We sell outdoor leisure goods under our own name and have them made under contract. We want a small foldable camera drone for people who have never flown one, priced low to middle: cost counts on every piece, but it must not feel like a toy.

1. Volume: 100,000 a year.
2. Mass: under 250 g ready to fly, battery included, so that it stays in the lightest legal class.
3. Folded, with its propellers on, it fits a pouch measuring 165 x 160 x 65 mm inside. It opens and folds by hand, without tools.
4. Flight: 0.27 hours (16 minutes) of hover on one charge.
5. Camera: 1080p video, recorded on a microSD card and sent live to a phone over 5 GHz Wi-Fi. In flight the pilot tilts the view from 10° above level to 90° down, at 60° a second. Propeller vibration must not spoil the picture.
6. It holds its position by itself outdoors, and near the ground indoors, where there is no satellite signal.
7. It works with our existing 2.4 GHz remote control.
8. The customer changes the battery by hand. It must not go in upside down. It charges from any 5 V USB-C supply, and only when it is out of the craft.
9. Landing: beginners land hard and drifting. Allow 15 N on the tip of one landing leg, from below or from any side.
10. A broken propeller blade can be replaced at home with one small tool.
11. Lights show the pilot which way the craft is facing.
12. Use: dry weather, up to 40 °C, with long hours in the sun.

# The design

**What the brief fixes**

At 250 g the craft weighs 2.45 N. I want about twice that in thrust, so each of four rotors must give 1.3 N. The hard limits are mass, pouch and hover time, and they pull against each other.

**1. Rotors as large as the fold allows**

The propellers are 153 mm across. Ideal hover power is 2.45^1.5 / √(2 x 1.2 x 0.0735 m²) = 9 W. For losses and electronics I allow 30 W. Propellers of half that diameter would double the ideal power to 18 W, and at the same efficiency would halve the flight time. The rotors stand about 160 mm apart fore and aft, which leaves about 6.5 mm between discs.

**2. Arms on two levels**

Open, the craft covers 356 x 313 mm, so rigid arms are out. Four arms on one level would collide, because each must lie past the other's hinge. The front arms therefore sit high (underside 36.1 mm above the floor) and the rear arms low (11.4 mm). Folded rear blades reach about 32 mm, below the front arms. The rear arms fold first, since the front legs swing through their place. The craft stands on the two front legs and two feet under the belly.

**3. Two cells in series**

Full thrust takes 4 x 3 A = 12 A at 7.4 V. One cell would need 24 A for the same power, beyond a 15 A connector. Two 1,300 mAh cells hold 9.6 Wh; 0.27 h at 30 W uses 8.1 Wh, or 84%.

**4. Motors that drive the blades directly**

A 1404 brushless outrunner of 1,700 rpm/V gives 5.6 mN m per ampere, so 17 mN m at 3 A against about 16 needed at 8,200 rpm. That leaves 5%, less the motor's own drag, so full thrust has to be measured; if it falls short, the 3 A limit must rise. Brushed motors are cheaper, but their brushes wear out.

Each blade swings on a shoulder screw, so it folds and can be changed with one hex key. I allow 51 N for its pull at full speed. The eye's net section is (7 - 3) x 2 = 8 mm², so the stress there is 6 MPa. On the screw the pull acts about 1.5 mm above the first gripped thread. If the shoulder took no share, it would bend the 1.17 mm thread core to about 490 MPa. That is why the screw is hardened to class 10.9. Its yield, 940 MPa, must also cover tightening; that, and fatigue at the thread's notch from repeated starts, are still to be worked out.

**5. Hinges that hold in flight and give way on the ground**

A locking catch needs a button, and breaks if the arm is struck while locked. I use a spring and two cams round a 3 mm steel pin.

- Spring: 0.8 mm wire, 5.6 mm mean diameter, two active coils, 11.9 N/mm. Pressed 2.2 mm it gives 26 N, and 33 N on the crest.
- Fold torque: 33 N x 2.55 mm x tan 35° = 0.06 N m before friction. The motor's reaction is only 0.016 N m.
- Thrust: it tips the arm about the rim of the pin's 8.4 mm flange with 1.3 N x 82.6 mm = 0.107 N m. The spring resists with 26 N x 4.2 mm = 0.109 N m, and the arm's weight helps. This margin is thin: the spring's tolerance has to be set against it before release, and the spring stiffened if it isn't enough.
- Landing: 15 N on a leg tip, 93 mm from the hinge, makes 1.4 N m. Pushed toward open, the arm bears on its stop about 7.5 mm from the pin with some 185 N, so hull and canopy are thickened there to about 3 mm. Pushed the other way, the cams let go and the arm swings back through the rear blades' circle, at most until its leg meets the open rear arm.

The arms are glass-filled nylon with 1 mm walls. A screwed cover closes each from below, so it adds little torsional stiffness; a zigzag rib in the front arms takes the twist from the legs.

**6. Camera tilt with the servo behind the head**

A servo on the tilt axis would reach 11.3 + 14 = 25.3 mm from the middle, and the bay's wall is at most 21.9 mm from it. It stands behind the head instead and drives through 23 and 26 teeth of module 0.5. The thinned teeth leave 0.16 mm of play, or 1.4° at the camera, so a torsion spring of 1 to 3 mN m holds them on one flank. The servo's 30 mN m at stall becomes 34 at the head.

The camera hangs on three hollow silicone dampers of 0.21 N/mm. With about 11 g on them it sways at 38 Hz, well under the rotors' 90 Hz or so.

**7. Battery, boards and leads**

The pack slides in at the tail. Chamfers along its lower edges match the hull's opening and stop an inverted pack. A barb engages the tunnel's rim by 1.2 mm. The USB-C socket looks through the pack's floor, so it is covered while the pack is fitted.

The flight board lies above the battery tunnel, with a satellite receiver ahead of it. The video board lies below, with the Wi-Fi module, a wing for the card socket and a downward flow camera for indoor hold. A finned plate under the module spreads its 1 W.

Three motor leads run through each arm, leave at the root and hang in a loop that takes up the fold. The remote-control aerial stands in the left leg and the video aerial in the right. The camera lead passes through a hollow pivot.

**Making, at 100,000 a year**

- Shells, arms, covers, blades and gears: injection moulded, with draft and walls mostly of 1 to 1.2 mm. Canopy, belly cover, rear arm covers and the mouldings round the camera are ASA for sunlight, hull and battery case a PC-ASA blend, which is tougher. The battery tunnel, always covered, is ABS.
- Hinge pins and blade screws: cold headed. Springs: wound.
- Heat plate: die-cast aluminium, with its fine screw holes drilled afterwards.
- Dampers: moulded silicone, stripped off a core.
- Bought: motors, servo, cameras, satellite and Wi-Fi modules, aerials, cells, connectors, switch and standard screws.

**Assembly and service**

1. Fit motor, leads and cover to each arm. Add pin, spring and sliding cam; press on the fixed cam, which keeps them in.
2. Build camera head, yoke and servo. Tape in the cells, fit the pack's boards and weld its lid.
3. Glue the tail lens into the hull. Screw on the tunnel, then each arm from below.
4. Fit the liner with its dampers, hang the camera, then add satellite module and lamp boards.
5. Fit the flight board and solder the motor leads. Fit video board, heat plate and belly cover.
6. Close the canopy with four screws from below. Fit blades and battery.

Blades and battery are the customer's to change. A new arm means opening the canopy and soldering; a front arm's aerial also has to be unplugged under the belly cover.

**Check against the brief**

The front hinges' stops, asked for under 9, the card socket under 5 and the weight saving under 2 aren't in the model yet. All three must be made before its release.

1. Volume: processes suit it. Cost: not costed; tools, mouldings and bought parts must be priced before release. Whether it feels like a toy is to be judged on moulded samples.
2. Mass: likely missed, to be tested. I budgeted 228 g; the pieces add up to about 242.5 g, and with leads I expect 247.5 to 249.5 g. The circuit boards are drawn bare, so their small parts could take it past 250 g; only 0.5 to 2.5 g are left for them. Hull and inner frame must lose whatever these parts and the hinge stops bring in excess, at some cost in stiffness; whether the lighter hull still bears the landing loads under 9 must be checked.
3. Pouch: met, about 148 x 142 x 59 mm. The rear blades set the width; they turn 28° outward to clear the body. Folding by hand: met, as even dry hinges take only 0.17 N m, or 2 N at the motor.
4. Hover: 0.27 h on paper; the 30 W is to be tested.
5. Camera: 1080p and Wi-Fi met by the bought module; it also writes the card, whose socket isn't in the model yet and must be added. Tilt range met: at 10° up the head passes 1.3 mm under the front damper's tail, and at 90° down it stays 0.6 mm from the servo. Speed and picture steadiness to be tested.
6. Position hold: to be tested.
7. Remote: to be tested. The 2.4 GHz aerial is fitted; its receiver, on the video board, isn't drawn and must match the remote.
8. Battery: keying met (inverted, a 33.2 mm wide edge meets 29.6 mm of opening), and the port is covered in the craft; charging from weak USB-C supplies and finger force on the latch to be tested.
9. Landing: not met where a front leg is pushed back, otherwise to be tested. From below, 15 N far exceeds what the spring holds square, so the arm tips through its play and loads pin and hull. A front arm pushed back brings its leg into the running rear blades, and pieces can fly. Its hinge needs a stop short of them that clears only once the rear arm is folded; form and strength have to be worked out.
10. Blade change: met, one screw each.
11. Lights: met from ahead and behind; how far they show in bright sun is to be tested. One in each front corner shows the nose. From behind neither is seen, so a red LED on a tongue of the video board shines through a lens in the hull's tail. It sits 4.3 mm above the lens's lower edge and 3 mm inside its face, so it shows down to about 55° below level; the battery hides it only from above. Sideways it shows to about 52° from astern; whether the front lamps, turned 42° outward, cover the rest has to be measured, and their lenses must spread more if not.
12. Sun and heat: to be tested. Exposed PC-ABS and ABS would age faster than the canopy, so ASA and PC-ASA take their place.

design.py (build123d, millimetres) builds the pieces and their assembly, and ends with product, the parts list, where each made piece names the folder of its shop programs. Its other words: bodies: what moves as one, the first standing still; joins: how the copies of a body hold; joints: a tree, each at 0 in the pose drawn; stops: copies that meet at the end of a range; couples: gears, screws, belts and cables; followers: pushed along until they touch; springs: their two ends; cables: drawn only; order: each copy with the way it comes from, and how far; show: about six seconds of the product at work; limbs: a latch, tab or flap that bends as part of its piece; yearly: how many are made in a year; spec: the ratings, loads, sizes and flows of such a product; drives: what moves each axis; tools: tool points with their payload; balances: it walks, flies, swims or balances. Part 1 of 3:

FILE: design.py
"""Folding camera quadcopter. The nose points to -y, its left side is +x, and it stands on z = 0."""

import functools
import math

from build123d import *


# Mouldings and their screws
WALL, CANOPY_WALL, BELLY_WALL, THIN_WALL = 1.2, 1, 1.1, 1  # the thin wall is that of arms, deck, battery and tunnel
DRAFT = 1
RIB_DRAFT = 0.6  # ribs, bosses and bores
SEAM = 0.1  # gap between shells where they don't bear
SCREW_D = 1.4  # thread-forming screws throughout
PILOT, CLEAR, RECESS, BOSS = 1.1, 1.6, 3.1, 3.2  # their pilot, clearance hole, head recess and boss
SEAT = 1.2  # plastic under a screw's head

# Body. Outlines are corners (x, y, radius) of the left half.
FLANK = 23.3  # half width at the rear seam
BAY_Y, TAIL_Y = -40.3, 56
BELLY_Z, HULL_Z, REAR_SEAM_Z, SHELF_Z, NOSE_SEAM_Z = 5.2, 7, 21.6, 35.8, 37.8
SHOULDER = 33.7  # half width over the front hinges
NOSE = [(0, -87.3, 50), (21.2, -78.4, 2.5), (SHOULDER, -66.6, 3), (SHOULDER, -17, 2)]
SHOULDER_END_Y = -6.5
TAIL_R, TAIL_LEAN = 3.5, 9
CHIN = [(0, -63, 50), (20, -61.5, 2), (23.4, -58, 2), (23.4, -42, 2)]  # the nose's flat underside
CHIN_END = (15, -11)
CHIN_Z, CHIN_EDGE_Z = 28.4, 34.6
CROWN = [  # y, height in the middle, x and z of the shoulder, z at the edge
    (-86, 49, 19, 48, 39.5), (-75, 50.8, 20, 49.6, 41.5), (-62, 52.2, 22, 50.9, 44), (-45, 53, 24.5, 51.4, 46.7),
    (-25, 53.1, 24.5, 51.4, 47), (-4, 52.9, 23, 50.8, 45.7), (17, 52.4, 21.5, 50.4, 44.5), (38, 51.6, 21, 49.8, 43.5), (60, 50.2, 21, 48.5, 42)]
CROWN_HALF, CROWN_EDGE_R = 35, 1.3
SADDLE, SADDLE_WALL = (18, 40, -46, -22), 1.3  # the canopy is thicker round each front hinge's socket and stop: from and to x and y
FLANK_SEAM = [(-3, SHELF_Z), (2.8, 23), (5, REAR_SEAM_Z)]  # y, z of the step between canopy and hull
PANEL_SEAM = [(-31.3, 8), (-23, 13.5), (11.8, 13.5), (17.2, HULL_Z)]  # y, z of the belly cover's raised side
REAR_EAR = [(20, 22, 0), (34.9, 29.2, 2.5), (34.9, 46.5, 2.5), (20, 55.5, 0)]
EAR_TOP_Z, EAR_EDGE_Z = 27, 24.2
EAR_BEVEL = (5, 1.8)  # under the lower ear: width and height
EAR_STOP, EAR_STOP_Z = (32.1, 34.5, 40, 46), 17  # thickens the wall where the rear arm bears
NOSE_STOP = (30.4, 33, -45, -36.5)  # thickens hull and canopy where the front arm bears
SIDE_VENTS, SIDE_VENT_L, SIDE_VENT_H, SIDE_VENT_Z = (31.5, 40.2), 7, 1.4, 46.2
ROOM = 21.9  # half width inside, at the deck
DECK_Z, DECK_TOP, DECK_Y = 15.2, 16.2, -36
BAY = [(15, -76.4, 0.5), (15.3, -73.2, 0.5), (ROOM, -66, 1)]  # opening under the nose
DECK_WINDOWS = [(-13, 13, -33, -24.5), (-10.5, 10.5, -12, 11), (-10.5, 10.5, 15, 38)]  # for the leads to the video board, and air under the battery
HULL_RIBS_Y = (-22, 9, 18)  # they also line up the canopy
NOSE_SCREW, NOSE_SCREW_Z = (20.6, -75), 36.2
EAR_SCREW, EAR_SCREW_Z = (27.5, 45), 9

# Belly cover
BELLY_BEVEL = 3
LIP_Z, LIP_L, LIP_RAMP = 3.3, 3, 4.5  # the bay's lower lip
LIP_TAB, LIP_TAB_Z = 17, 5  # the tab that stands on it: width and top
VENT_PITCH, VENT_W = 5.3, 1.8
VENTS = [(0, 13, 37), (1, 11, 37), (2, 7, 33), (3, 4, 27), (2, -23, -3), (3, -23, -1)]  # column, from y, to y
FOOT, FOOT_SIZE, FOOT_SLOPE = (17.3, 40.5), (7.4, 11), 18
BLISTER, BLISTER_Z = (6.5, -16.5, 5), 2.3  # over the flow camera: half width, from y, to y
BELLY_SCREWS, BELLY_SCREW_Z = [(19.3, -27), (11, 52)], 7.4

# Lamps
LAMP_AT, LAMP_TURN = (29.4, -72.2, 40.9), 42
LAMP_BOSS = (12.4, 10.8, 2.6)  # width, height, corner radius
LAMP_DEPTH, LENS_D, LENS_PROUD = 2.4, 8.8, 0.5
LENS_RIBS, LENS_RIB_PITCH, LENS_RIB_SLANT, LENS_FLUTE_R = 5, 1.5, 50, 1.6
LAMP_BOARD, LAMP_BOARD_BACK = (9.4, 8, 1), 4.8
TAIL_LENS, TAIL_LENS_TOP = [(3.2, 54.3), (3.8, TAIL_Y)], 13.5  # left half of its plan, which narrows inward so that it can't be pushed in
TAIL_TONGUE = (3.5, 53)  # of the video board, with the red LED under its end: half width, to y

# Arms. Each lies along x from its hinge, with the pod standing out toward +y.
HINGE = (29, 32)
SWEEP = 31
ARM_L = {"front": 86.8, "rear": 85.4}
ARM_W, POD_D = 10.6, 18.6
POD_Y = (POD_D - ARM_W) / 2
ROOT_H, ARM_EDGE_R = 9.6, 0.7
ARM_Z = {"front": 36.1, "rear": 11.4}
BEAM_H = {"front": ROOT_H, "rear": 10.9}
POD_H = {"front": ROOT_H, "rear": 7.8}
SCORE_X = {"front": (62.8, 65.7), "rear": (65.5, 68.5)}  # two fine lines across each side
SCORE_W, SCORE_DEPTH = 0.5, 0.18
ROOT_RELIEF = (18.7, 0.6)  # the rear arm's lower edges rise toward the root: from x, by this much
BEAM_RAMP = (16, 23)
WINDOW, WINDOW_Z = {"front": (3.5, 9), "rear": (3.5, 11.3)}, (2.8, 6.3)  # the leads leave here
GROOVE_DEPTH, GROOVE_END_Y = 0.9, -2.6  # they lie sunk in the root
CHANNEL_X = 4.4
BRACE_T, BRACE_Z, BRACE_X = 0.95, 2.3, (14.5, 22, 29.5, 38, 46.5, 54, 61.5, 70)  # a zigzag rib in each front arm takes the leg's torsion
LEAD_D, LEAD_PITCH, LANE, LEAD_Z = 0.8, 0.83, (-3.7, 1.7), 3.3  # the first lead under the ribs (y, z), and in the groove
POD_WELL, POD_FLOOR = 2.5, 1.4
COVER_T, COVER_START, COVER_BOSS_Y = 1, 8, 1.7  # its bosses stand beside the leads
PEG_X, PEG_D, PEG_L = BRACE_X[5], 1.6, 3  # lines the cover up
COVER_SCREW, ROOT_SCREW_X, COVER_SCREW_Z = {"front": (-1, 0), "rear": (-1.8, 5)}, BRACE_X[1], 1.2  # in the pod, and near the root
SOLE_T, STAY_D, STAY_R, STAY_ANGLES = 2.2, 1.6, 7.5, (80, 170, 295)  # a leg's thick top is drawn against three stays in the pod
LEG_TOP, LEG_TIP, LEG_HEEL = (1.4, 9.9, 10.6), (3.2, 9.3, 9.2), 3.6  # from and to, outward from the rotor's axis, and width
BUMP_TOP, BUMP_TIP, BUMP_H = (0.2, 9, 10.5), (1.6, 7.6, 7.4), 5.4
AERIAL_X, AERIAL_D, AERIAL_L = 6.2, 3, 28  # in each front leg
FOLD = 121.4  # until the arm lies against the flank

# Hinges, in heights above the arm's underside
# Pin, spring and cams are closed into the arm on the bench, with silicone grease on ramps, ribs and flange.
# The spring presses with 26 N, and 33 N on the crest. The 35 degree ramps let go at 0.07 to 0.09 N m greased and 0.17 dry.
# It also holds the arm square under the pin's flange with 0.11 N m, against 0.10 of full thrust.
HINGE_GAP, HINGE_PLAY = 0.3, 0.1
PIN_D, PIN_NECK_D, PIN_FLANGE_D, PIN_FLANGE_T, PIN_TOP = 3, 4, 8.4, 1, 12.1
PIN_Z, PIN_THREAD, PIN_GRIP = -2.4, 4.5, 0.03  # its end passes the hull's web and stops the screw; its knurl grips the fixed cam
PIN_SCREW_HEAD = (4.2, 0.6)
CAM_D, CAM_PLAY = 7, 0.2
KEY_Z, KEY_D, KEY_TAB = -1.3, 5.4, (4.8, 3)  # the fixed cam's spigot in the hull, and its tab's reach and width
CAM_Z, CAM_RISE, CAM_RAMP, CAM_NOSE = 1.2, 0.9, 29, 8  # valley, lift, degrees of a ramp and of half a nose
CAM_REST, CAM_T = 0.3, 1  # a nose rests this high on the ramp; the sliding cam's ring
CAM_RIB = (4.2, 1.4, 2.6)  # two ribs key the sliding cam in the arm: reach, width, length
SPRING_D, SPRING_WIRE, SPRING_COILS, SPRING_FREE = 6.4, 0.8, 2, 7.1
SPRING_Z, SPRING_TOP = CAM_Z + CAM_REST + CAM_RISE + CAM_T, 8.3

# Motors, in heights above the base
BELL_D, BELL_Z, BELL_TOP, PAD_H = 18.2, 3, 9.9, 1.1
MOTOR_PCD, MOTOR_CLOCK, MOTOR_FOOT = 10, 30, 2.7
STATOR_D, STATOR_Z, STATOR_H, STATOR_TEETH = 14, 4, 4, 9
SHAFT_D, BEARING_D, BEARING_W, BEARINGS_Z = 2, 5, 2.5, (1, 5.7)
THREAD, THREAD_PITCH = 1.6, 0.35  # M1.6 in the motor's base, its bell and the hinge pin
BLADE_THREAD, BLADE_RELIEF = 2.1, 0.4  # a blade screw's shank, and the counterbore for its run-out
BLADE_R = 5.5  # blade screws from the shaft

# Blades: distance from the screw, leading edge, trailing edge, pitch angle, thickness
BLADE = [(1.8, 2.6, -2.6, 0, 1.7), (6, 4, -4.2, 2, 1.7), (13, 7.2, -9, 10, 1.45), (23, 8.8, -13, 17.5, 1.25), (36, 8.6, -12.6, 15.5, 1.15),
         (50, 7.4, -9.6, 13, 1.05), (61, 5.2, -6.4, 11, 0.95), (68, 2.6, -3.6, 10, 0.9), (71, 0.4, -1.6, 10, 0.85)]
BLADE_CAMBER, BLADE_CONING = 0.035, 1.5
FOIL = [(0, 0), (0.03, 0.55), (0.12, 0.88), (0.3, 1), (0.65, 0.9)]  # share of the chord and of the thickness: a round nose
BLADE_TAIL = (0.8, 1, 0.3)  # least thickness, width of the bevel behind it, trailing edge
EYE_D, EYE_T, BLADE_PLAY = 7, 2, 0.15
BLADE_SWING = (-126.8, 129.8)  # back and forward, until it meets the other blade
SHOULDER_D, BLADE_HEAD, BLADE_KEY = 2.8, (4.6, 1), (1.5, 1.2)  # blade screw

# Camera, measured from the tilt axis
TILT_AT = (0, -63.3, 19.4)
HEAD, FACE, FACE_Y = (21, 15.6, 3), (20, 13.5, 2.8), -9.2  # width, height, corner radius
FACE_BACK = -FACE_Y - WALL - 0.2  # behind the face's sunk panel
HEAD_HALF, DISC_X, BARREL_R, HEAD_BACK_R = 11.3, 9.9, 8.3, 7.6
HEAD_ROOM = (18.2, 12.8, 2)
LENS_X, CAMERA_LENS_D = 4.2, 7
MODULE_W, MODULE_Y = 8, -3  # image sensor's holder and its back
HEAD_SCREWS = [(-4.2, 3.6), (-4.2, -3.6)]
YOKE_X, YOKE_T, RIM_X, CAP_X, CAP_END_X = 11.55, 1.1, 17, 18.3, 16.2
MODULE, GEAR_TEETH, PINION_TEETH, GEAR_W, TOOTH_PLAY = 0.5, 26, 23, 1.8, 0.08
SERVO_Y = MODULE * (GEAR_TEETH + PINION_TEETH) / 2
ARM_END_R = 7.55
JOURNAL_D, JOURNAL_PLAY, SQUARE, LEAD_BORE, LEAD_SLIT = 5, 0.15, 3.4, 3, 1.3
HUB_GRIP = 0.06  # interference: the head's screws draw its shells shut on the gear's square, and the pinion is pressed on the servo's shaft
# A torsion spring on the gear's hub keeps teeth and journals on one flank with 1 to 3 mN m
BIAS_R, BIAS_WIRE, BIAS_PITCH, BIAS_TURNS, BIAS_PRELOAD = 3, 0.3, 0.32, 3.25, 60  # it is wound up by so many degrees when the camera looks ahead
BIAS_LEGS, BIAS_EXIT, BIAS_PEG_D = (3.4, 9), -105, 1.2  # short and long leg; where the long one leaves the coil
TOWER = (8.7, 20.8, -8.7, 13.6)  # the yoke behind the head: y, y, z, z
YOKE_SCREWS = [(18.7, 10.9), (18.7, -6.7)]
SERVO = (-9.6, 4.4, 7.6, 16.2)  # from x, to x, thickness, length
SERVO_EAR_X, SERVO_HOLES, SERVO_SHAFT, SERVO_FLATS = -6.6, (-6, 14), 2.8, 2
DAMPERS, DAMPER_H, DAMPER_D, DAMPER_NECK, DAMPER_TAIL = [(0, -2.2), (16.2, 11.5), (-16.2, 11.5)], 6, 7.8, 3.4, 4.3
DAMPER_WALL, DAMPER_BARB = 0.52, 0.45  # hollow, 30 Shore A: 0.21 N/mm each, so the camera sways at 38 Hz, under the rotors' 90
PLATE_Z = TOWER[3]

# Bay liner, which also carries the satellite module
LINER_Z = TILT_AT[2] + PLATE_Z + WALL + DAMPER_H
LINER_BACK_Y, LINER_SCREW = -37.4, (26.5, -53)
LINER_VENTS_X = (-5.3, -8.2)
LINER_RIB = (17.8, 1.2, 1)  # up each side of the back wall: x, width, depth
LINER_WINDOW = (-9, 9, -59, -39.5)
GPS_AT, GPS_SIZE, GPS_SCREW = (0, -52, LINER_Z + 3.6), (30, 17, 0.8), (12.3, -5)

# Battery and its tunnel
PACK_HALF, PACK_Y, PACK_Z, PACK_PLAY = 16.6, (-14, 62), (16.3, 38.1), 0.3
PACK_KEY, PACK_NOSE = 2, (1.5, 0.45)  # chamfers under the tray, which key it and lead it in, and on the lid's front edge
GRIP_Y, GRIP = (57.3, 59.5), (1.1, 0.7)  # ribs on its sides: width and height
LID_Z, PACK_FLOOR = PACK_Z[1] - THIN_WALL, PACK_Z[0] + THIN_WALL
CELL, CELL_Y = (30, 52, 8.5), -5.5  # 2 mm stay free above them: 8% of swelling, and the latch's dip
PACK_BOARD, PACK_BOARD_Y, CHARGER_Y, GUIDE_H = (29, 16, 0.8), -8.6, 56, 6.5
CHARGER_LEADS = {"plus": (-13.1, 2), "minus": (13.1, 0.2), "middle": (13.1, 2), "thermistor": (-13.1, 0.2)}  # pads at the same places on both of the pack's boards
USB, USB_PROUD, CHARGE_LED_X = (8.94, 3.26, 7.35), 0.9, 7.5  # USB Type-C receptacle: width, height, length; beyond its board's edge
PLUG, PLUG_Z, BLADES, BLADE_PITCH = (14, 6, 6), 29, 4, 3  # blade connector
LUG = (1.5, 1.2)  # at the sides of plug and socket, in slots that take the mating force: reach and thickness
LATCH_W, LATCH_T, LATCH_Y, LATCH_PANEL_Y = 13, 1.6, 42, 30  # the tongue, its root, and the start of the lid's thick part; 5 N free it
BARB_W, BARB_Y, BARB_H, LATCH_PAD = 10, (47.6, 51.9), 1.5, (55, 1.2)  # the finger's pad: from y, height
LATCH_PLAY, LATCH_STOP, LATCH_BEND = 0.3, 3.1, 9  # behind the barb; how far a finger can press the tongue's end, and its angle then
TUNNEL_Z, TUNNEL_END_Y, TUNNEL_RIM, TUNNEL_LEAD = PACK_Z[1] + PACK_PLAY, 54.2, (2, 2), (1.2, 0.6)  # the rim that the barb catches; its lead-in
TUNNEL_WINDOWS, TUNNEL_ARCH = (14.5, [(-7.5, 14.5), (17.5, 39.5)]), (-5, 29, 34)  # to save weight: half width, from and to y; y, y, top
TUNNEL_SCREWS = [(19.5, -9), (19.5, 45)]

# Boards
FLIGHT_BOARD, FLIGHT_Z = (19.6, -23, 46, 0.8), 41.8  # half width, from y, to y, thickness
FLIGHT_SCREWS = [(15.5, -10.5), (15.5, 42.5)]
BUTTON_AT, BUTTON_D, BUTTON_SEAT_Z, BUTTON_TOP = (0, 38), 6, 49.7, 52.1
BUTTON_PLAY = 0.4  # under the canopy, so that no sum of tolerances holds the switch down
VIDEO_BOARD, VIDEO_Z = (16.5, -24, 46, 0.8), 12.8  # its parts hang below it
VIDEO_SCREWS, HEAT_SCREWS = [(13.5, -20), (-13.5, -20)], [(13.5, 13), (-13.5, 13), (0, 42.5)]
WIFI_AT, WIFI_SIZE, WIFI_SHIELD, FLOW_AT = (0, 26), (18, 24, 2.4), (16.6, 18, 2.3), (0, -6)  # the shield: width, length, how far behind the module's middle
CARD_Y, CARD_SLOT, CARD_WING = -5.5, (12, 2.2), (21.3, 8.2)  # microSD: the slot's length and height; the board's reach to the right side, and that wing's half length
MOTOR_PADS_X, MOTOR_PADS_Y, MOTOR_PAD_PITCH, RISER_X = 18.2, {"front": 11.8, "rear": 28.4}, 2.2, 20.4
FLIGHT_SOCKETS = {"right lamp": -15.8, "servo": -9.1, "link": -1.4, "satellite": 7.8, "left lamp": 15.8}  # JST SH, along the front edges
VIDEO_SOCKETS, SOCKET_MOUTH = {"link": (-5, VIDEO_BOARD[1] + 3.3), "camera": (0, 8)}, 1.6  # JST SH 4-way; flex cable, 12-way
ANTENNA_SOCKETS = {"front left": (13, 5.5), "front right": (-6.5, 16.3)}  # U.FL: remote control, on the board; video, on the Wi-Fi module
LAMP_PADS, CELL_TABS_X = [(-1.1, 2.6), (1.1, 2.6)], 10.5
HEAT_PLATE, HEAT_HOLE, FINS, FIN_H = (16, 10, 45.5, 1.2), 1.7, 7, 1.1
HEAT_NOTCH = (9.3, 19.2)  # leaves the aerial's plug free: half width, to y
HEAT_PAD_T, HEAT_GAP = 1, 0.7  # the pad is squeezed into the gap

# Catalogue part: the power switch
TACT_SWITCH_W = 6  # body, both ways
TACT_SWITCH_H = 6  # height of the button's top over the board
TACT_SWITCH_HB = 3.5  # height of the body over the board
TACT_SWITCH_BUTTON = 3.5  # button diameter
TACT_SWITCH_RIM = 6  # height of the button's round part; below H if a square head for a cap stands on it
TACT_SWITCH_SQ = 0.0  # side of the square head, 0 if none
TACT_SWITCH_PX = 8  # terminals apart along x, middle of hole or pad
TACT_SWITCH_PY = 4.5  # terminals apart along y
TACT_SWITCH_LEG = 0.7  # terminal width
TACT_SWITCH_PIN = 0  # terminal length below the board's top, 0 for surface mount
TACT_SWITCH_SPAN = 9  # width over the terminals

ROTOR_POSE = {"front left": (57, 0, 0), "front right": (-146, 0, -112), "rear left": (-60, 0, 0), "rear right": (-124, 0, 0)}
PARK = {"front": (5, 90), "rear": (28, 120)}  # for folding: how far the blades turn outward from the arm, and the first blade's fold


def tan(degrees):
    return math.tan(math.radians(degrees))


def polar(r, degrees):
    return r * math.cos(math.radians(degrees)), r * math.sin(math.radians(degrees))


def rect(x0, x1, y0, y1, r=0):
    return [(x0, y0, r), (x1, y0, r), (x1, y1, r), (x0, y1, r)]


def centred(w, h, r=0):
    return rect(-w / 2, w / 2, -h / 2, h / 2, r)


def whole(half):
    """An outline from the corners of its +x half."""
    return [*half, *[(-c[0], *c[1:]) for c in reversed(half) if c[0]]]


def both(places):
    """Places on the left side, and the same on the right."""
    return [(side * x, y) for x, y in places for side in (1, -1)]


def paired(*solids):
    return [*solids, *[s.mirror(Plane.YZ) for s in solids]]


def outline(corners, inset=0):
    """A face through corners (x, y) or (x, y, radius), with every side moved in by inset."""
    points = [Vector(c[0], c[1]) for c in corners]
    sense = math.copysign(1, sum(a.cross(b).Z for a, b in zip(points, points[1:] + points[:1])))
    bends = []
    for k, corner in enumerate(corners):
        come, go = (points[k] - points[k - 1]).normalized(), (points[(k + 1) % len(points)] - points[k]).normalized()
        turn = math.atan2(come.cross(go).Z, come.dot(go))
        inward = Vector(-come.Y - go.Y, come.X + go.X).normalized() * sense
        at, convex = points[k] + inward * inset / math.cos(turn / 2), math.copysign(1, turn * sense)
        r = max(corner[2] - inset * convex, 0.3) if len(corner) > 2 and corner[2] else 0
        run = r * abs(math.tan(turn / 2))
        bends.append((at - come * run, at + inward * convex * r * (1 / math.cos(turn / 2) - 1), at + go * run))
    with BuildSketch() as sketch:
        with BuildLine():
            for (start, middle, end), following in zip(bends, bends[1:] + bends[:1]):
                if (end - start).length > 1e-4:
                    ThreePointArc(start, middle, end)
                if (following[0] - end).length > 1e-4:
                    Line(end, following[0])
        make_face()
    return sketch.face()


def prism(corners, z0, z1, slope=DRAFT, inset=0, on=Plane.XY):
    """The outline extruded from z0 to z1 along the plane's normal, narrowing on the way by slope degrees."""
    with BuildPart() as solid:
        extrude(outline(corners, inset).moved(Pos(0, 0, z0)), abs(z1 - z0), dir=(0, 0, z1 - z0))
        if slope:
            sides = [face for face in solid.faces() if abs(face.normal_at().Z) < 0.5]
            draft(sides, Plane((0, 0, z0), z_dir=(0, 0, z1 - z0)), slope)
    return solid.solid().moved(on.location)


def post(at, z0, z1, d, slope=RIB_DRAFT, on=Plane.XY):
    """A round boss or hole of diameter d at z0, narrowing toward z1."""
    base, length = Plane((*at, z0), x_dir=(1, 0, 0), z_dir=(0, 0, z1 - z0)), abs(z1 - z0)
    solid = Solid.make_cone(d / 2, d / 2 - length * tan(slope), length, base) if slope else Solid.make_cylinder(d / 2, length, base)
    return solid.moved(on.location)


def across(profile, half=60):
    """A side profile (y, z) drawn right across the craft."""
    return prism(profile, -half, half, 0, on=Plane.YZ)


def turned(profile):
    """A profile (r, z) revolved about z."""
    with BuildPart() as solid:
        with BuildSketch(Plane.XZ):
            add(outline(profile))
        revolve(axis=Axis.Z)
    return solid.solid()


def cut(*solids):
    add(list(solids), mode=Mode.SUBTRACT)


def pilot(at, z0, z1, on=Plane.XY):
    """The hole that a thread-forming screw cuts into, from its mouth at z0."""
    return post(at, z0, z1, PILOT, 0, on)


def recess(at, z, way, on=Plane.XY):
    """Room for a screw whose head bears at z and whose shank points along way (1 or -1)."""
    return [post(at, z, z - way * 12, RECESS, -RIB_DRAFT, on), post(at, z - way * 0.5, z + way * (SEAT + 0.5), CLEAR, 0, on)]


# ---------------------------------------------------------------- body shells

LAMP = Plane(LAMP_AT, x_dir=(*polar(1, LAMP_TURN), 0), z_dir=(*polar(1, LAMP_TURN - 90), 0))  # z looks out of the left lamp
BODY_PLAN = whole([(FLANK, BAY_Y, 0), (FLANK, TAIL_Y, TAIL_R)])
ROOM_PLAN = whole([*BAY, (ROOM, TAIL_Y - FLANK + ROOM, TAIL_R - 1)])
TOP_PLAN = whole([*NOSE, (FLANK, SHOULDER_END_Y, 2), (FLANK, TAIL_Y, TAIL_R)])
NOSE_PLAN = whole([*NOSE, (FLANK - 1, SHOULDER_END_Y + 1, 0.5)])
NOSE_INSET = (NOSE_SEAM_Z - REAR_SEAM_Z) * tan(DRAFT)


def flank_prism(corners, z0, z1, inset=0):
    """A piece of the hull's side, which narrows downward from the rear seam."""
    return prism(corners, z1, z0, DRAFT, inset + (REAR_SEAM_Z - z1) * tan(DRAFT))


@functools.cache
def crown(drop=0):
    """All that lies under the canopy's top, lowered by drop, and by more where it falls to the edge."""
    sections = []
    for y, top, x, shoulder, edge in CROWN:
        top, shoulder, edge = top - drop, shoulder - drop, edge - 1.3 * drop
        half = [(CROWN_HALF, edge), (x, shoulder), (x / 2, (5 * top + shoulder) / 6)]
        with BuildSketch(Plane.XZ.offset(-y)) as section:
            with BuildLine():
                add(Edge.make_spline([*half, (0, top), *[(-a, b) for a, b in reversed(half)]], parameters=[0, 1.3, 2.4, 3.5, 4.6, 5.7, 7]))
                Polyline(half[0], (CROWN_HALF, 10), (-CROWN_HALF, 10), (-CROWN_HALF, edge))
            make_face()
        sections.append(section.sketch.face())
    return Solid.make_loft([s.outer_wire() for s in sections])


def tail_slope(inset=0):
    """What the canopy's leaning tail cuts off."""
    y = TAIL_Y - inset + 0.5
    return across([(y + 5 * tan(TAIL_LEAN), REAR_SEAM_Z - 5), (y - 40 * tan(TAIL_LEAN), REAR_SEAM_Z + 40), (80, REAR_SEAM_Z + 40), (80, REAR_SEAM_Z - 5)])


@functools.cache
def canopy_body(inset=0):
    """The canopy's outer form; with inset, the room inside it."""
    with BuildPart() as body:
        add(prism(TOP_PLAN, REAR_SEAM_Z - inset, 58, DRAFT, inset - inset * tan(DRAFT)))
        cut(tail_slope(inset))
        add(crown(inset), mode=Mode.INTERSECT)
        if not inset:
            top = max(body.faces(), key=lambda face: face.area * (face.geom_type == GeomType.BSPLINE))
            fillet(top.edges(), CROWN_EDGE_R)
    return body.part


def ear_roof(inset=0):
    """The left rear hinge's upper ear; with inset, the room inside it."""
    x0, x1 = FLANK, REAR_EAR[1][0]
    fall = (EAR_TOP_Z - EAR_EDGE_Z) / (x1 - x0)
    with BuildPart() as ear:
        add(prism([(x - 2 * inset * (r == 0), y, r) for x, y, r in REAR_EAR], REAR_SEAM_Z - inset, 32, DRAFT, inset))
        cut(prism([(x0 - 9, EAR_TOP_Z + 9 * fall - inset), (x1 + 2, EAR_EDGE_Z - 2 * fall - inset), (x1 + 2, 40), (x0 - 9, 40)], -70, 0, 0, on=Plane.XZ))
    return ear.part


def swing(end, x0, y0, height=0):
    """Plan of the pocket in which a left arm swings: from x0 and y0 out to the open stop, on which the arm's outer face bears at that height."""
    way = 1 if end == "rear" else -1
    face = [Vector(*HINGE) + Vector(u, ARM_W / 2 - height * tan(DRAFT) + 0.02).rotate(Axis.Z, SWEEP) for u in (1.5, 25)]
    corners = [(x0, y0), (face[1].X, y0), (face[1].X, face[1].Y), (face[0].X, face[0].Y), (x0, face[0].Y)]
    return [(x, way * y) for x, y in corners]


def hinge_at(end):
    return HINGE[0], HINGE[1] * (1 if end == "rear" else -1)


def cam_clock(end):
    """The direction of the left fixed cam's lobes: half way through the fold."""
    return (SWEEP - FOLD / 2) * (1 if end == "rear" else -1)


def cam_key(z0, z1, play=0, over=0):
    """The fixed cam's spigot, with the tab that keeps it from turning."""
    reach, width = KEY_TAB
    return post((0, 0), z0, z1, KEY_D + 2 * play, 0) + prism(rect(-reach - over, 0, -width / 2 - play, width / 2 + play), z0, z1, 0)


def under_seam(gap=0):
    """All that lies below the seam between canopy and hull."""
    step = [(y + gap, z + gap * (z > REAR_SEAM_Z + 2)) for y, z in FLANK_SEAM]
    front = -HINGE[1] - 4
    return across([(-95, -5), (-95, NOSE_SEAM_Z), (front, NOSE_SEAM_Z), (front + 0.5, SHELF_Z + gap), *step, (75, REAR_SEAM_Z), (75, -5)])


def under_panel(gap=0):
    """All that lies below the seam between hull and belly cover."""
    return across([(-45, -5), (-45, PANEL_SEAM[0][1] - gap), *[(y, z - gap * (z > HULL_Z)) for y, z in PANEL_SEAM], (75, HULL_Z), (75, -5)])


def lamp_boss(grow=0, back=LAMP_DEPTH):
    return prism(centred(*LAMP_BOSS), -back, grow, 0, -grow, LAMP)


def lens_seat():
    """A countersink, so that its pin can draw out straight ahead."""
    return post((0, 0), 0, -LAMP_DEPTH - 1, LENS_D + 0.5, 45)


def side_vents():
    return [prism(rect(y - SIDE_VENT_L / 2, y + SIDE_VENT_L / 2, SIDE_VENT_Z - SIDE_VENT_H / 2, SIDE_VENT_Z + SIDE_VENT_H / 2, 0.4), FLANK - 2.4, FLANK, 0, on=Plane.YZ) for y in SIDE_VENTS]


def arm_pocket():
    """In the canopy, for the left front arm; its edge has the arm's own slope, and bears over its whole height."""
    height = REAR_SEAM_Z - ARM_Z["rear"]
    return prism(swing("front", FLANK - 3, -SHOULDER_END_Y - 1, height), ARM_Z["front"] + height, SHELF_Z - 1, -DRAFT)


def battery_mouth():
    half = PACK_HALF + PACK_PLAY + THIN_WALL + 0.6
    return prism(rect(-half, half, 45, 60), REAR_SEAM_Z - 1, TUNNEL_Z + TUNNEL_RIM[1] + 0.3, RIB_DRAFT)


def make_canopy():
    with BuildPart() as canopy:
        add([canopy_body(), *paired(ear_roof(), lamp_boss(back=8) & prism(rect(0, 40, -90, -50), NOSE_SEAM_Z, 55, 0))])
        saddles = paired(prism(rect(*SADDLE, 4), 58, REAR_SEAM_Z, 3))
        cut(canopy_body(CANOPY_WALL) - saddles, canopy_body(SADDLE_WALL), *paired(ear_roof(WALL)))
        add(paired(prism(rect(*NOSE_STOP), 52, NOSE_SEAM_Z, RIB_DRAFT) & crown(WALL / 2)))
        cut(under_seam(SEAM))
        # pockets for the front arms; the flank runs on under each ear as a rib
        cut(*paired(arm_pocket()))
        rib = rect(FLANK - 1.65, FLANK - 0.25, -HINGE[1] + 9, SHOULDER_END_Y + 1.6)
        add(paired(prism(rib, 51, SHELF_Z + SEAM, RIB_DRAFT) & crown(WALL / 2)))
        # posts for the screws, sockets for the hinge pins
        inside = [post(NOSE_SCREW, NOSE_SEAM_Z, 52, BOSS, -RIB_DRAFT) & crown(WALL / 2), post(EAR_SCREW, EAR_SCREW_Z + SEAT, EAR_EDGE_Z + 1, BOSS, -RIB_DRAFT)]
        holes = [pilot(NOSE_SCREW, NOSE_SEAM_Z, NOSE_SEAM_Z + 4.5), pilot(EAR_SCREW, EAR_SCREW_Z + SEAT, EAR_SCREW_Z + SEAT + 4.5)]
        for end, roof in (("front", crown(WALL / 2)), ("rear", ear_roof(WALL / 2))):
            z = ARM_Z[end] + ROOT_H + PIN_FLANGE_T + SEAM
            inside.append(post(hinge_at(end), z, z + 6, PIN_NECK_D + 2, 0) & roof)
            holes += [post(hinge_at(end), z, ARM_Z[end] + PIN_TOP + SEAM, PIN_NECK_D + 0.05, 0), post(hinge_at(end), z, z - 2, PIN_NECK_D + 2.2, 0)]
        # a rib over each lamp board
        keeper = prism(rect(-3.5, -2.5, LAMP_BOARD_BACK - 0.5, LAMP_BOARD_BACK + 2), LAMP_AT[2] + LAMP_BOARD[1] / 2 + 0.3, 52, -RIB_DRAFT)
        inside.append(keeper.moved(Pos(*LAMP_AT[:2]) * Rot(0, 0, LAMP_TURN)) & crown(WALL / 2))
        add(paired(*inside, lamp_boss()))
        cut(*paired(*holes, *side_vents(), lens_seat().moved(LAMP.location)))
        # opening for the battery, seat and hole for the power button
        cut(battery_mouth())
        add(post(BUTTON_AT, BUTTON_SEAT_Z, 55, BUTTON_D + 3, 0) & crown(WALL / 2))
        cut(post(BUTTON_AT, BUTTON_SEAT_Z, 55, BUTTON_D + 0.4, 0))
    return canopy.part


@functools.cache
def chin(inset=0):
    """The hull's nose and shelves; with inset, the room inside."""
    low = whole([*CHIN, (*CHIN_END, 0.5)])
    with BuildPart() as body:
        loft([outline(low, inset / 4).moved(Pos(0, 0, CHIN_Z + inset)), outline(NOSE_PLAN, NOSE_INSET + inset).moved(Pos(0, 0, CHIN_EDGE_Z + inset * 0.8))], ruled=True)
        add(prism(NOSE_PLAN, CHIN_EDGE_Z + inset * 0.8, NOSE_SEAM_Z + 2 * inset, 0, NOSE_INSET + inset))
    return body.part


def deck_room(below):
    """The hull's inside above or below the deck."""
    return prism(whole([(ROOM, -50), ROOM_PLAN[3]]), DECK_Z, 0, -RIB_DRAFT, 0.2) if below else prism(ROOM_PLAN, DECK_TOP, 45, -DRAFT)


@functools.cache
def ear_floor(inset=0):
    """The left rear hinge's lower ear; with inset, the room inside it."""
    (w, h), x = EAR_BEVEL, REAR_EAR[1][0]
    with BuildPart() as ear:
        add(flank_prism(REAR_EAR, HULL_Z + inset, REAR_SEAM_Z + inset, inset))
        cut(prism([(x - 2 * w, HULL_Z - h + inset), (x + w, HULL_Z + 2 * h + inset), (x + w, 0)], -70, 0, 0, on=Plane.XZ))
    return ear.part


def battery_way():
    """Its lower corners follow the pack's chamfers, and stop a pack that is offered upside down."""
    half, key = PACK_HALF + 0.5, PACK_KEY + 0.4
    return prism(whole([(half - key, DECK_TOP), (half, DECK_TOP + key), (half + 0.3, 30)]), -60, -50, 0, on=Plane.XZ)


def hinge_pockets():
    """In the hull; their far edges are the open stops. The last gives the rear leads room to swing."""
    floor, x = ARM_Z["rear"] - HINGE_GAP, PACK_HALF + 2
    return [prism(swing("front", FLANK, 5), SHELF_Z, 40, -DRAFT), prism(swing("rear", x, REAR_EAR[0][1] + 1.4), floor, 25, 0), prism(rect(x, HINGE[0] - 4, HINGE[1], HINGE[1] + 8), floor, 25, 0)]


def lamp_notch():
    return lamp_boss(SEAM, LAMP_DEPTH + 1.2)


def tail_window(z, gap=0):
    """The tail lamp's lens from height z up; with gap, its notch in the hull, which the belly cover closes."""
    return prism(whole(TAIL_LENS), z, TAIL_LENS_TOP, RIB_DRAFT, -gap)


def make_hull():
    with BuildPart() as hull:
        add([flank_prism(BODY_PLAN, HULL_Z, SHELF_Z), chin(), *paired(ear_floor())])
        cut(chin(WALL), *paired(ear_floor(WALL) - prism(rect(0, FLANK, 0, 60), DECK_TOP, 0, -DRAFT)))
        add(paired(prism(rect(ROOM - 0.5, FLANK + 0.2, BAY_Y, SHOULDER_END_Y - 0.5), CHIN_Z, SHELF_Z) & chin(WALL / 2)))  # the flank runs on beside each shelf
        add(paired(prism(rect(*EAR_STOP), HULL_Z, EAR_STOP_Z, RIB_DRAFT) & ear_floor(WALL / 2), prism(rect(*NOSE_STOP), CHIN_Z, NOSE_SEAM_Z, RIB_DRAFT) & chin(WALL / 2)))
        add(under_seam(), mode=Mode.INTERSECT)
        cut(under_panel(), deck_room(True), deck_room(False))
        cut(prism(rect(-ROOM, ROOM, -50, DECK_Y), DECK_Z, DECK_TOP, 0), *[prism(rect(*window, 2), DECK_Z, DECK_TOP, 0) for window in DECK_WINDOWS])
        cut(battery_way(), tail_window(HULL_Z - SEAM, 0.02), *paired(*hinge_pockets(), lamp_notch()))
        # hinge seats and screw bosses
        floors = {"front": chin(WALL / 2), "rear": ear_floor(WALL / 2)}
        bosses, holes = [], []
        for end, floor in floors.items():
            at, z = hinge_at(end), ARM_Z[end]
            bosses.append(post(at, z - HINGE_GAP, z - 8, 2 * KEY_TAB[0], -DRAFT) & floor)
            holes += [cam_key(z + KEY_Z, z, 0.05, 0.6).moved(Pos(*at) * Rot(0, 0, cam_clock(end))), post(at, z + PIN_Z, z - 9, PIN_SCREW_HEAD[0] + 0.3, -RIB_DRAFT), post(at, z - 3, z, PIN_D + 0.05, 0)]
        for at, z, top, floor in ((NOSE_SCREW, NOSE_SCREW_Z, NOSE_SEAM_Z, floors["front"]), (EAR_SCREW, EAR_SCREW_Z, EAR_SCREW_Z + SEAT, floors["rear"])):
            bosses.append(post(at, top, top - 8, RECESS + 2, -DRAFT) & floor)
            holes += recess(at, z, 1)
        bosses.append(post(LINER_SCREW, LINER_Z, CHIN_Z, BOSS, -RIB_DRAFT) & floors["front"] + post(LINER_SCREW, NOSE_SEAM_Z - 3, LINER_Z, 6, 0))
        holes.append(pilot(LINER_SCREW, LINER_Z, LINER_Z - 4.5))
        for at in BELLY_SCREWS:
            bosses.append(post(at, BELLY_SCREW_Z + SEAT, DECK_Z, BOSS, -RIB_DRAFT))
            holes.append(pilot(at, BELLY_SCREW_Z + SEAT, BELLY_SCREW_Z + SEAT + 4.5))
        holes += [post(at, DECK_Z, DECK_TOP, CLEAR, 0) for at in TUNNEL_SCREWS]
        # holder for each lamp board
        lamp, (w, h, t) = Pos(*LAMP_AT[:2]) * Rot(0, 0, LAMP_TURN), LAMP_BOARD
        y0, y1, z = LAMP_BOARD_BACK, LAMP_BOARD_BACK + t, LAMP_AT[2] - h / 2
        holder = prism(rect(-w / 2 - 1, w / 2 + 1, y0 - 1, y1 + 1, 0.5), z + 2, CHIN_Z, -RIB_DRAFT).moved(lamp)
        bosses.append(holder & (floors["front"] + prism(rect(0, 40, -90, -50), NOSE_SEAM_Z - 1, 45, 0)))
        holes.append(prism(rect(-w / 2, w / 2, y0, y1), z, z + 3, 0, -0.1).moved(lamp))
        # ribs up the flanks
        for y in HULL_RIBS_Y:
            top = (SHELF_Z if y < 0 else REAR_SEAM_Z) + 2
            bosses.append(prism(rect(ROOM - 1.6, ROOM + 0.8, y - 0.8, y + 0.8), DECK_TOP, top, RIB_DRAFT) - prism(rect(ROOM - 0.2 if y < 0 else FLANK - CANOPY_WALL - SEAM, 30, y - 2, y + 2), top - 2, top, 0))
        add(paired(*bosses))
        cut(*paired(*holes))
        add([post(at, VIDEO_Z, DECK_Z, BOSS + 0.2, 0) for at in VIDEO_SCREWS + HEAT_SCREWS])
        cut(*[pilot(at, VIDEO_Z, DECK_TOP) for at in VIDEO_SCREWS + HEAT_SCREWS])
    return hull.part


def belly_body(inset=0):
    """The belly cover's outer form with its lip, feet and blister; with inset, the room inside."""
    def section(y, z):
        half = [(FLANK - BELLY_BEVEL - inset / 3, z + inset), (FLANK + 1, HULL_Z - 0.6 + (HULL_Z - 0.6 - z) / 2 + 1.3 * inset), (FLANK + 1, 20)]
        return outline(whole(half)).moved(Plane.XZ.offset(-y).location)

    rows = [(BAY_Y - 5, LIP_Z), (BAY_Y + LIP_L - inset / 4, LIP_Z), (BAY_Y + LIP_L + LIP_RAMP - inset / 4, BELLY_Z), (TAIL_Y + 2, BELLY_Z)]
    (x, y), (w, l) = FOOT, FOOT_SIZE
    with BuildPart() as body:
        loft([section(*row) for row in rows], ruled=True)
        add(flank_prism(whole([(FLANK, BAY_Y - 3 * inset), BODY_PLAN[1]]), 0, 18, inset), mode=Mode.INTERSECT)
        add(paired(prism(rect(x - w / 2, x + w / 2, y - l / 2, y + l / 2, 3.5), BELLY_Z + 1 + inset / 2, inset, FOOT_SLOPE, inset * 1.1)))
        add(prism(rect(-BLISTER[0], *BLISTER, 1.5), BELLY_Z + 2, BLISTER_Z + inset, 4, inset - 0.14))
    return body.part


def card_slot(reach=FLANK):
    """For the memory card, on the right side"""
    z = VIDEO_Z - VIDEO_BOARD[3] + 0.25
    return prism(rect(CARD_Y - CARD_SLOT[0] / 2, CARD_Y + CARD_SLOT[0] / 2, z - CARD_SLOT[1], z, 0.5), -reach, 0.5 - ROOM, 0, on=Plane.YZ)


def make_belly_cover():
    with BuildPart() as cover:
        add(belly_body())
        cut(belly_body(BELLY_WALL))
        add(under_panel(SEAM), mode=Mode.INTERSECT)
        add(prism(rect(-LIP_TAB / 2, LIP_TAB / 2, BAY_Y + 0.35, BAY_Y + 0.35 + THIN_WALL), LIP_Z + 0.5, LIP_TAB_Z, 0))
        cut(card_slot())
        add([post(at, BELLY_SCREW_Z + SEAT, BELLY_Z + 0.6, RECESS + 1.9, 0) & belly_body(0.5) for at in both(BELLY_SCREWS)])
        cut(*[hole for at in both(BELLY_SCREWS) for hole in recess(at, BELLY_SCREW_Z, 1)])
        with BuildSketch(Plane.XY.offset(BELLY_Z - 0.5)):
            for column, y0, y1 in VENTS:
                with Locations(*{(side * column * VENT_PITCH, (y0 + y1) / 2) for side in (1, -1)}):
                    SlotOverall(y1 - y0, VENT_W, rotation=90)
        extrude(amount=2, mode=Mode.SUBTRACT)
        cut(post(FLOW_AT, 0, BELLY_Z, 4.5, 0))  # the flow camera's window
    return cover.part


def make_tail_lens():
    with BuildPart() as lens:
        add(tail_window(HULL_Z + SEAM))
    return lens.part


def make_lamp_lens():
    """A collimating cone that looks along +z, with the lamp boss's face at z = 0."""
    r = LENS_D / 2
    with BuildPart() as lens:
        add(turned([(0, LENS_PROUD + 0.2), (r, LENS_PROUD + 0.2), (r, -0.22), (r + 0.22 - LAMP_DEPTH, -LAMP_DEPTH), (0, -LAMP_DEPTH)]))
        with BuildSketch(Plane.YZ.rotated((0, 0, LENS_RIB_SLANT))):  # flutes spread the light
            with Locations((0, LENS_FLUTE_R + LENS_PROUD - 0.2)):
                with GridLocations(LENS_RIB_PITCH, 0, LENS_RIBS + 1, 1):
                    Circle(LENS_FLUTE_R)
        extrude(amount=r + 1, both=True, mode=Mode.SUBTRACT)
    return lens.part


# ---------------------------------------------------------------- arms and hinges

MOTOR_SCREWS = [polar(MOTOR_PCD / 2, MOTOR_CLOCK + 120 * k) for k in range(3)]


def in_pod(end, at=(0, 0)):
    return ARM_L[end] + at[0], POD_Y + at[1]


def cover_screws(end):
    return [in_pod(end, COVER_SCREW[end]), (ROOT_SCREW_X, COVER_BOSS_Y)]


def arm_plan(end, start=None):
    """Root, beam and pod; from start on, with a square end."""
    w, r, tip = ARM_W / 2, POD_D / 2, ARM_L[end] + POD_D / 2
    crest = ARM_L[end] - r * tan(22.5)
    root = [(-w, w, w), (-w, -w, w)] if start is None else [(start, w, 1.6), (start, -w, 1.6)]
    return [*root, (tip, -w, r), (tip, POD_D - w, r), (crest, POD_D - w, r), (crest - 2 * POD_Y, w, 8)]


def foot_plan(end, size):
    x0, x1, w = size
    return rect(ARM_L[end] + x0, ARM_L[end] + x1, POD_Y - w / 2, POD_Y + w / 2, 0.45 * min(w, x1 - x0))


def along(profile):
    """A side profile (x, z) drawn right across an arm."""
    return prism(profile, -20, 20, 0, on=Plane.XZ)


def keyed(d, flats, z0, z1):
    """A round spigot with two flats."""
    return post((0, 0), z0, z1, d, 0) & prism(centred(2 * d, flats), z0, z1, 0)


def motor_z(end):
    return POD_H[end] - POD_WELL


def lead_ways(end, reach):
    """The window by which the leads leave the arm, and the groove in which they lie round its root."""
    w = ARM_W / 2
    groove = prism(rect(-w, WINDOW[end][0] + 1, -reach, GROOVE_END_Y), *WINDOW_Z, 0) - prism(rect(-w, 3 * w, -w, w, w), 0, 10, 0, GROOVE_DEPTH)
    return [prism(rect(*WINDOW[end], *WINDOW_Z), w - 1.5, reach, 0, on=Plane.XZ), groove]


def braces():
    """Ribs from wall to wall of a front arm's channel, through the cover's bosses; the leads pass under them."""
    wall = (ARM_W - THIN_WALL) / 2 - 0.25
    nodes = [Vector(x, -wall if k % 2 == 0 else COVER_BOSS_Y if x in (ROOT_SCREW_X, PEG_X) else wall) for k, x in enumerate(BRACE_X)]
    spans = [*zip(nodes, nodes[1:]), *[(node, Vector(node.X, wall)) for node in nodes if node.Y == COVER_BOSS_Y]]
    return [prism(rect(0, (b - a).length, -BRACE_T / 2, BRACE_T / 2), ROOT_H - THIN_WALL, BRACE_Z, RIB_DRAFT, on=Plane(a, x_dir=b - a, z_dir=(0, 0, 1))) for a, b in spans]


def hinge_bore():
    """A land on the fixed cam and one on the pin's neck; between them the sliding cam, whose slots run out at the mouth."""
    reach, width, _ = CAM_RIB
    return [post((0, 0), 0, CAM_Z, CAM_D + HINGE_PLAY, 0), post((0, 0), CAM_Z, SPRING_TOP, CAM_D + HINGE_PLAY), post((0, 0), SPRING_TOP, 12, PIN_NECK_D + HINGE_PLAY, 0),
            prism(centred(2 * reach + 0.3, width + 0.25), 0, SPRING_Z + CAM_RIB[2], RIB_DRAFT)]


def cover_boss(at, z0, z1, d):
    return post((0, 0), z0, z1, d, -RIB_DRAFT).moved(Pos(at) * Rot(0, 0, 90))


def root_relief():
    x, rise = ROOT_RELIEF
    return along([(COVER_START - 1, -1), (COVER_START - 1, 0), (COVER_START, rise), (x - 4, rise), (x, 0), (x, -1)])

@functools.cache
def arm(end):
    beam, pod, floor, r, w, wall = BEAM_H[end], POD_H[end], motor_z(end), POD_D / 2, ARM_W / 2, THIN_WALL
    neck = ARM_L[end] - r
    with BuildPart() as body:
        add(prism(arm_plan(end), 0, beam))
        if beam > ROOT_H:
            cut(along([(-10, ROOT_H), (BEAM_RAMP[0], ROOT_H, 10), (BEAM_RAMP[1], beam, 10), (BEAM_RAMP[1] + 3, beam), (BEAM_RAMP[1] + 3, 20), (-10, 20)]))
        fillet([edge for edge in body.edges() if min(v.Z for v in edge.vertices()) > 1 and (abs(edge.tangent_at(0.5).Y) < 0.999 or edge.geom_type != GeomType.LINE)], ARM_EDGE_R)
        if beam > pod:
            cut(along([(neck - 2, beam + 0.3), (neck + 4.3, pod), (110, pod), (110, 20), (neck - 2, 20)]), post(in_pod(end), pod, 15, BELL_D + 1, -DRAFT))
        for side in (1, -1):
            notch = [(-SCORE_W, SCORE_DEPTH * side), (0, -SCORE_DEPTH * side), (SCORE_W, SCORE_DEPTH * side)]
            cut(*[prism(notch, -1, 12, 0).moved(Pos(x, side * w) * Rot(side * DRAFT, 0, 0)) for x in SCORE_X[end]])
        # the well for the motor; the channel for its leads, open below; their window and groove at the root
        cut(post(in_pod(end), floor, 15, POD_D - 2.2, -DRAFT), prism(arm_plan(end, CHANNEL_X), 0, floor - POD_FLOOR, DRAFT, wall))
        channel = prism(rect(CHANNEL_X, neck - 2.5, -w, w, 1.6), 0, beam - wall, DRAFT, wall)
        cut(channel - along([(-10, ROOT_H - wall), (BEAM_RAMP[0], ROOT_H - wall), (BEAM_RAMP[1] + 1, beam - wall + 0.1), (BEAM_RAMP[1] + 1, 20), (-10, 20)]))
        cut(prism(rect(neck - 7, neck + 3, -w, w, 1.6), 0, pod - wall, DRAFT, wall) - post(in_pod(end), floor - POD_FLOOR - 0.2, 15, POD_D, -DRAFT), *lead_ways(end, w + 1))
        if end == "front":  # the leg's heel runs up the pod
            add([prism(foot_plan(end, LEG_TOP), 0, LEG_HEEL, 4) - post(in_pod(end), -1, 5, POD_D - 1.5, 0), *braces()])
        else:
            cut(root_relief())
            add([prism(rect(x - BRACE_T / 2, x + BRACE_T / 2, COVER_BOSS_Y, w - wall / 2), beam - wall / 2, BRACE_Z, RIB_DRAFT) for x in (ROOT_SCREW_X, PEG_X)])  # they tie the bosses to the wall
        cut(*hinge_bore())
        # bosses for the cover
        add(cover_boss((PEG_X, COVER_BOSS_Y), COVER_T, beam - wall / 2, PEG_D + 1.8))
        cut(post((PEG_X, COVER_BOSS_Y), COVER_T, COVER_T + PEG_L + 2, PEG_D + 0.1, 0))
        for at, top in zip(cover_screws(end), (floor, beam - wall)):
            add(cover_boss(at, SOLE_T, top - 0.5 if top == floor else top + 0.5, BOSS))
            cut(pilot(at, 0, min(top, 7.5)))
        if end == "front":
            add([post(in_pod(end, polar(STAY_R, angle)), SOLE_T, floor - 0.5, STAY_D, -RIB_DRAFT) for angle in STAY_ANGLES])
        with Locations((*in_pod(end), floor)):
            with Locations(*MOTOR_SCREWS):
                Hole(0.9, POD_FLOOR)
            with Locations(Rot(0, 0, MOTOR_CLOCK + 180) * Pos(5.7, 0)):
                Box(3, 4, 2 * POD_FLOOR, mode=Mode.SUBTRACT)  # the leads go down here
    return body.part


@functools.cache
def arm_cover(end):
    top, tip, drop = (LEG_TOP, LEG_TIP, ARM_Z[end]) if end == "front" else (BUMP_TOP, BUMP_TIP, BUMP_H)
    peg = PEG_D / 2

    def section(size, z, inset=0):
        return outline(foot_plan(end, size), inset).moved(Pos(0, 0, z))

    with BuildPart() as cover:
        loft([section(top, 0), section(tip, -drop)], ruled=True)
        fillet(cover.faces().sort_by(Axis.Z)[0].edges(), 1)
        inboard = prism(rect(0, ARM_L[end] + POD_D / 3, -10, 20), 0, SOLE_T, 0)
        add(prism(arm_plan(end, COVER_START), 0, COVER_T, 0, THIN_WALL + SEAM) & inboard)
        if end == "front":
            add(post(in_pod(end), 0.5, SOLE_T, POD_D - 2 * (THIN_WALL + 2 * SEAM)) & inboard)
        loft([section(top, 0, WALL), section(tip, WALL - drop, THIN_WALL)], ruled=True, mode=Mode.SUBTRACT)
        extrude(section(top, 0, WALL), SOLE_T, dir=(0, 0, 1), mode=Mode.SUBTRACT)
        add(turned([(0, 0.5), (peg, 0.5), (peg, COVER_T + PEG_L - 0.4), (peg - 0.3, COVER_T + PEG_L), (0, COVER_T + PEG_L)]).moved(Pos(PEG_X, COVER_BOSS_Y)))
        for at in cover_screws(end):
            add(post(at, 0.5, SOLE_T, RECESS + 1.8, 0))
            cut(post(at, COVER_SCREW_Z, 0, RECESS - 0.1, 0), post(at, 0, 3, CLEAR, 0))
    return cover.part


def handed(part):
    with BuildPart() as other:
        add(part.mirror(Plane.XZ))
    return other.part


def make_front_right_arm():
    return arm("front")


def make_front_left_arm():
    return handed(arm("front"))


def make_rear_left_arm():
    return arm("rear")


def make_rear_right_arm():
    return handed(arm("rear"))


def make_front_right_leg():
    return arm_cover("front")


def make_front_left_leg():
    return handed(arm_cover("front"))


def make_rear_left_cover():
    return arm_cover("rear")


def make_rear_right_cover():
    return handed(arm_cover("rear"))


def make_aerial():
    with BuildPart() as aerial:
        add(turned([(0, 0), (AERIAL_D / 2, 0), (AERIAL_D / 2, AERIAL_L - 0.6), (LEAD_D / 2, AERIAL_L), (0, AERIAL_L)]))
    return aerial.part


def lobes(z0, z1, half0, half1):
    """Two opposite lobes on the x axis, half0 degrees to each side at z0 and half1 at z1."""
    def sector(z, half):
        return outline([polar(1, -half), polar(6, -half), (7, 0), polar(6, half), polar(1, half)]).moved(Pos(0, 0, z)).outer_wire()

    lobe = Solid.make_loft([sector(z0, half0), sector(z1, half1)], ruled=True)
    return [lobe, lobe.moved(Rot(0, 0, 180))]


def make_fixed_cam():
    foot, r, top = FOLD / 2 - CAM_NOSE + CAM_RAMP * CAM_REST / CAM_RISE, CAM_D / 2, CAM_Z + CAM_RISE
    with BuildPart() as cam:
        add([post((0, 0), -HINGE_GAP, CAM_Z, 2 * CAM_D, 0), *lobes(CAM_Z, top, foot, foot - CAM_RAMP)])
        add(turned([(0, -HINGE_GAP), (r, -HINGE_GAP), (r, CAM_Z - 0.15), (r - 0.15, CAM_Z), (r - 0.15, top), (0, top)]), mode=Mode.INTERSECT)
        add(cam_key(KEY_Z, -HINGE_GAP))
        cut(post((0, 0), KEY_Z, CAM_Z, PIN_D - PIN_GRIP, 0), post((0, 0), CAM_Z - 0.2, top, PIN_D + CAM_PLAY, 0))
    return cam.part


def make_sliding_cam():
    """Noses and ribs lie on one line, so it is right both ways that it can go in."""
    ring, (reach, width, length), d = SPRING_Z - CAM_T, CAM_RIB, CAM_D - CAM_PLAY
    with BuildPart() as cam:
        add(lobes(ring, ring - CAM_RISE, CAM_NOSE + CAM_RAMP, CAM_NOSE))
        add(post((0, 0), 0, ring, d - 0.1, 0), mode=Mode.INTERSECT)
        add([post((0, 0), ring, SPRING_Z, d, 0), prism(centred(2 * reach, width), ring, ring + length, 0)])
        cut(post((0, 0), 0, SPRING_Z, PIN_D + CAM_PLAY + 0.05, 0), post((0, 0), SPRING_Z, SPRING_TOP, SPRING_D + CAM_PLAY, 0))
    return cam.part


def make_hinge_spring():
    with BuildPart() as spring:
        with BuildSketch():
            Circle(SPRING_D / 2)
            Circle(SPRING_D / 2 - SPRING_WIRE, mode=Mode.SUBTRACT)
        extrude(amount=SPRING_TOP - SPRING_Z)
    return spring.part


def pin_profile():
    """Shank, neck, a dished flange and the spigot that the canopy steadies."""
    r, neck, rim, top = PIN_D / 2, PIN_NECK_D / 2, PIN_FLANGE_D / 2, ROOT_H + PIN_FLANGE_T
    return [(0, PIN_Z), (r - 0.15, PIN_Z), (r, PIN_Z + 0.25), (r, SPRING_TOP - 0.9), (neck, SPRING_TOP), (neck, ROOT_H), (rim, ROOT_H), (rim, top - 0.55), (neck + 1, top - 0.45),
            (neck, top), (neck, PIN_TOP - 0.3), (neck - 0.3, PIN_TOP), (0, PIN_TOP)]


def make_hinge_pin():
    with BuildPart() as pin:
        add(turned(pin_profile()))
        cut(turned([(0, PIN_Z), (0.8, PIN_Z), (0.8, PIN_Z + PIN_THREAD), (0.625, PIN_Z + PIN_THREAD), (0.625, PIN_Z + PIN_THREAD + 1), (0, PIN_Z + PIN_THREAD + 1.4)]))  # M1.6
    return pin.part


# ---------------------------------------------------------------- motors and blades

def make_motor_base():
    with BuildPart() as base:
        with BuildSketch():
            Circle(3.6)
            for k, at in enumerate(MOTOR_SCREWS):
                with Locations((at[0] / 2, at[1] / 2)):
                    SlotCenterToCenter(MOTOR_PCD / 2, 3.6, rotation=MOTOR_CLOCK + 120 * k)
        extrude(amount=MOTOR_FOOT)
        add(post((0, 0), MOTOR_FOOT, STATOR_Z + STATOR_H + 0.2, BEARING_D + 1.2, 0))  # the tube that carries the stator
        cut(post((0, 0), 0, BEARINGS_Z[0] + BEARING_W, BEARING_D, 0), post((0, 0), BEARINGS_Z[1], BELL_TOP, BEARING_D, 0), post((0, 0), 0, BELL_TOP, BEARING_D - 1, 0))
        cut(*[post(at, 0, MOTOR_FOOT, THREAD, 0) for at in MOTOR_SCREWS])
    return base.part


def make_motor_stator():
    with BuildPart() as stator:
        with BuildSketch(Plane.XY.offset(STATOR_Z)):
            Circle(STATOR_D / 2)
            Circle(STATOR_D / 2 - 0.6, mode=Mode.SUBTRACT)
            with PolarLocations(STATOR_D / 2, STATOR_TEETH, 180 / STATOR_TEETH):
                Rectangle(2, 1, mode=Mode.SUBTRACT)
            Circle(BEARING_D / 2 + 1.5)
            with PolarLocations(5.2, STATOR_TEETH):
                Rectangle(3, 1.2)
            Circle(BEARING_D / 2 + 0.6, mode=Mode.SUBTRACT)
        extrude(amount=STATOR_H)
        for k in range(STATOR_TEETH):  # the coils
            add(prism(rect(-1.3, 1.3, STATOR_Z - 0.7, STATOR_Z + STATOR_H + 0.6, 1), 4.1, 6.2, 0, on=Plane.YZ).moved(Rot(0, 0, 360 / STATOR_TEETH * k)))
    return stator.part
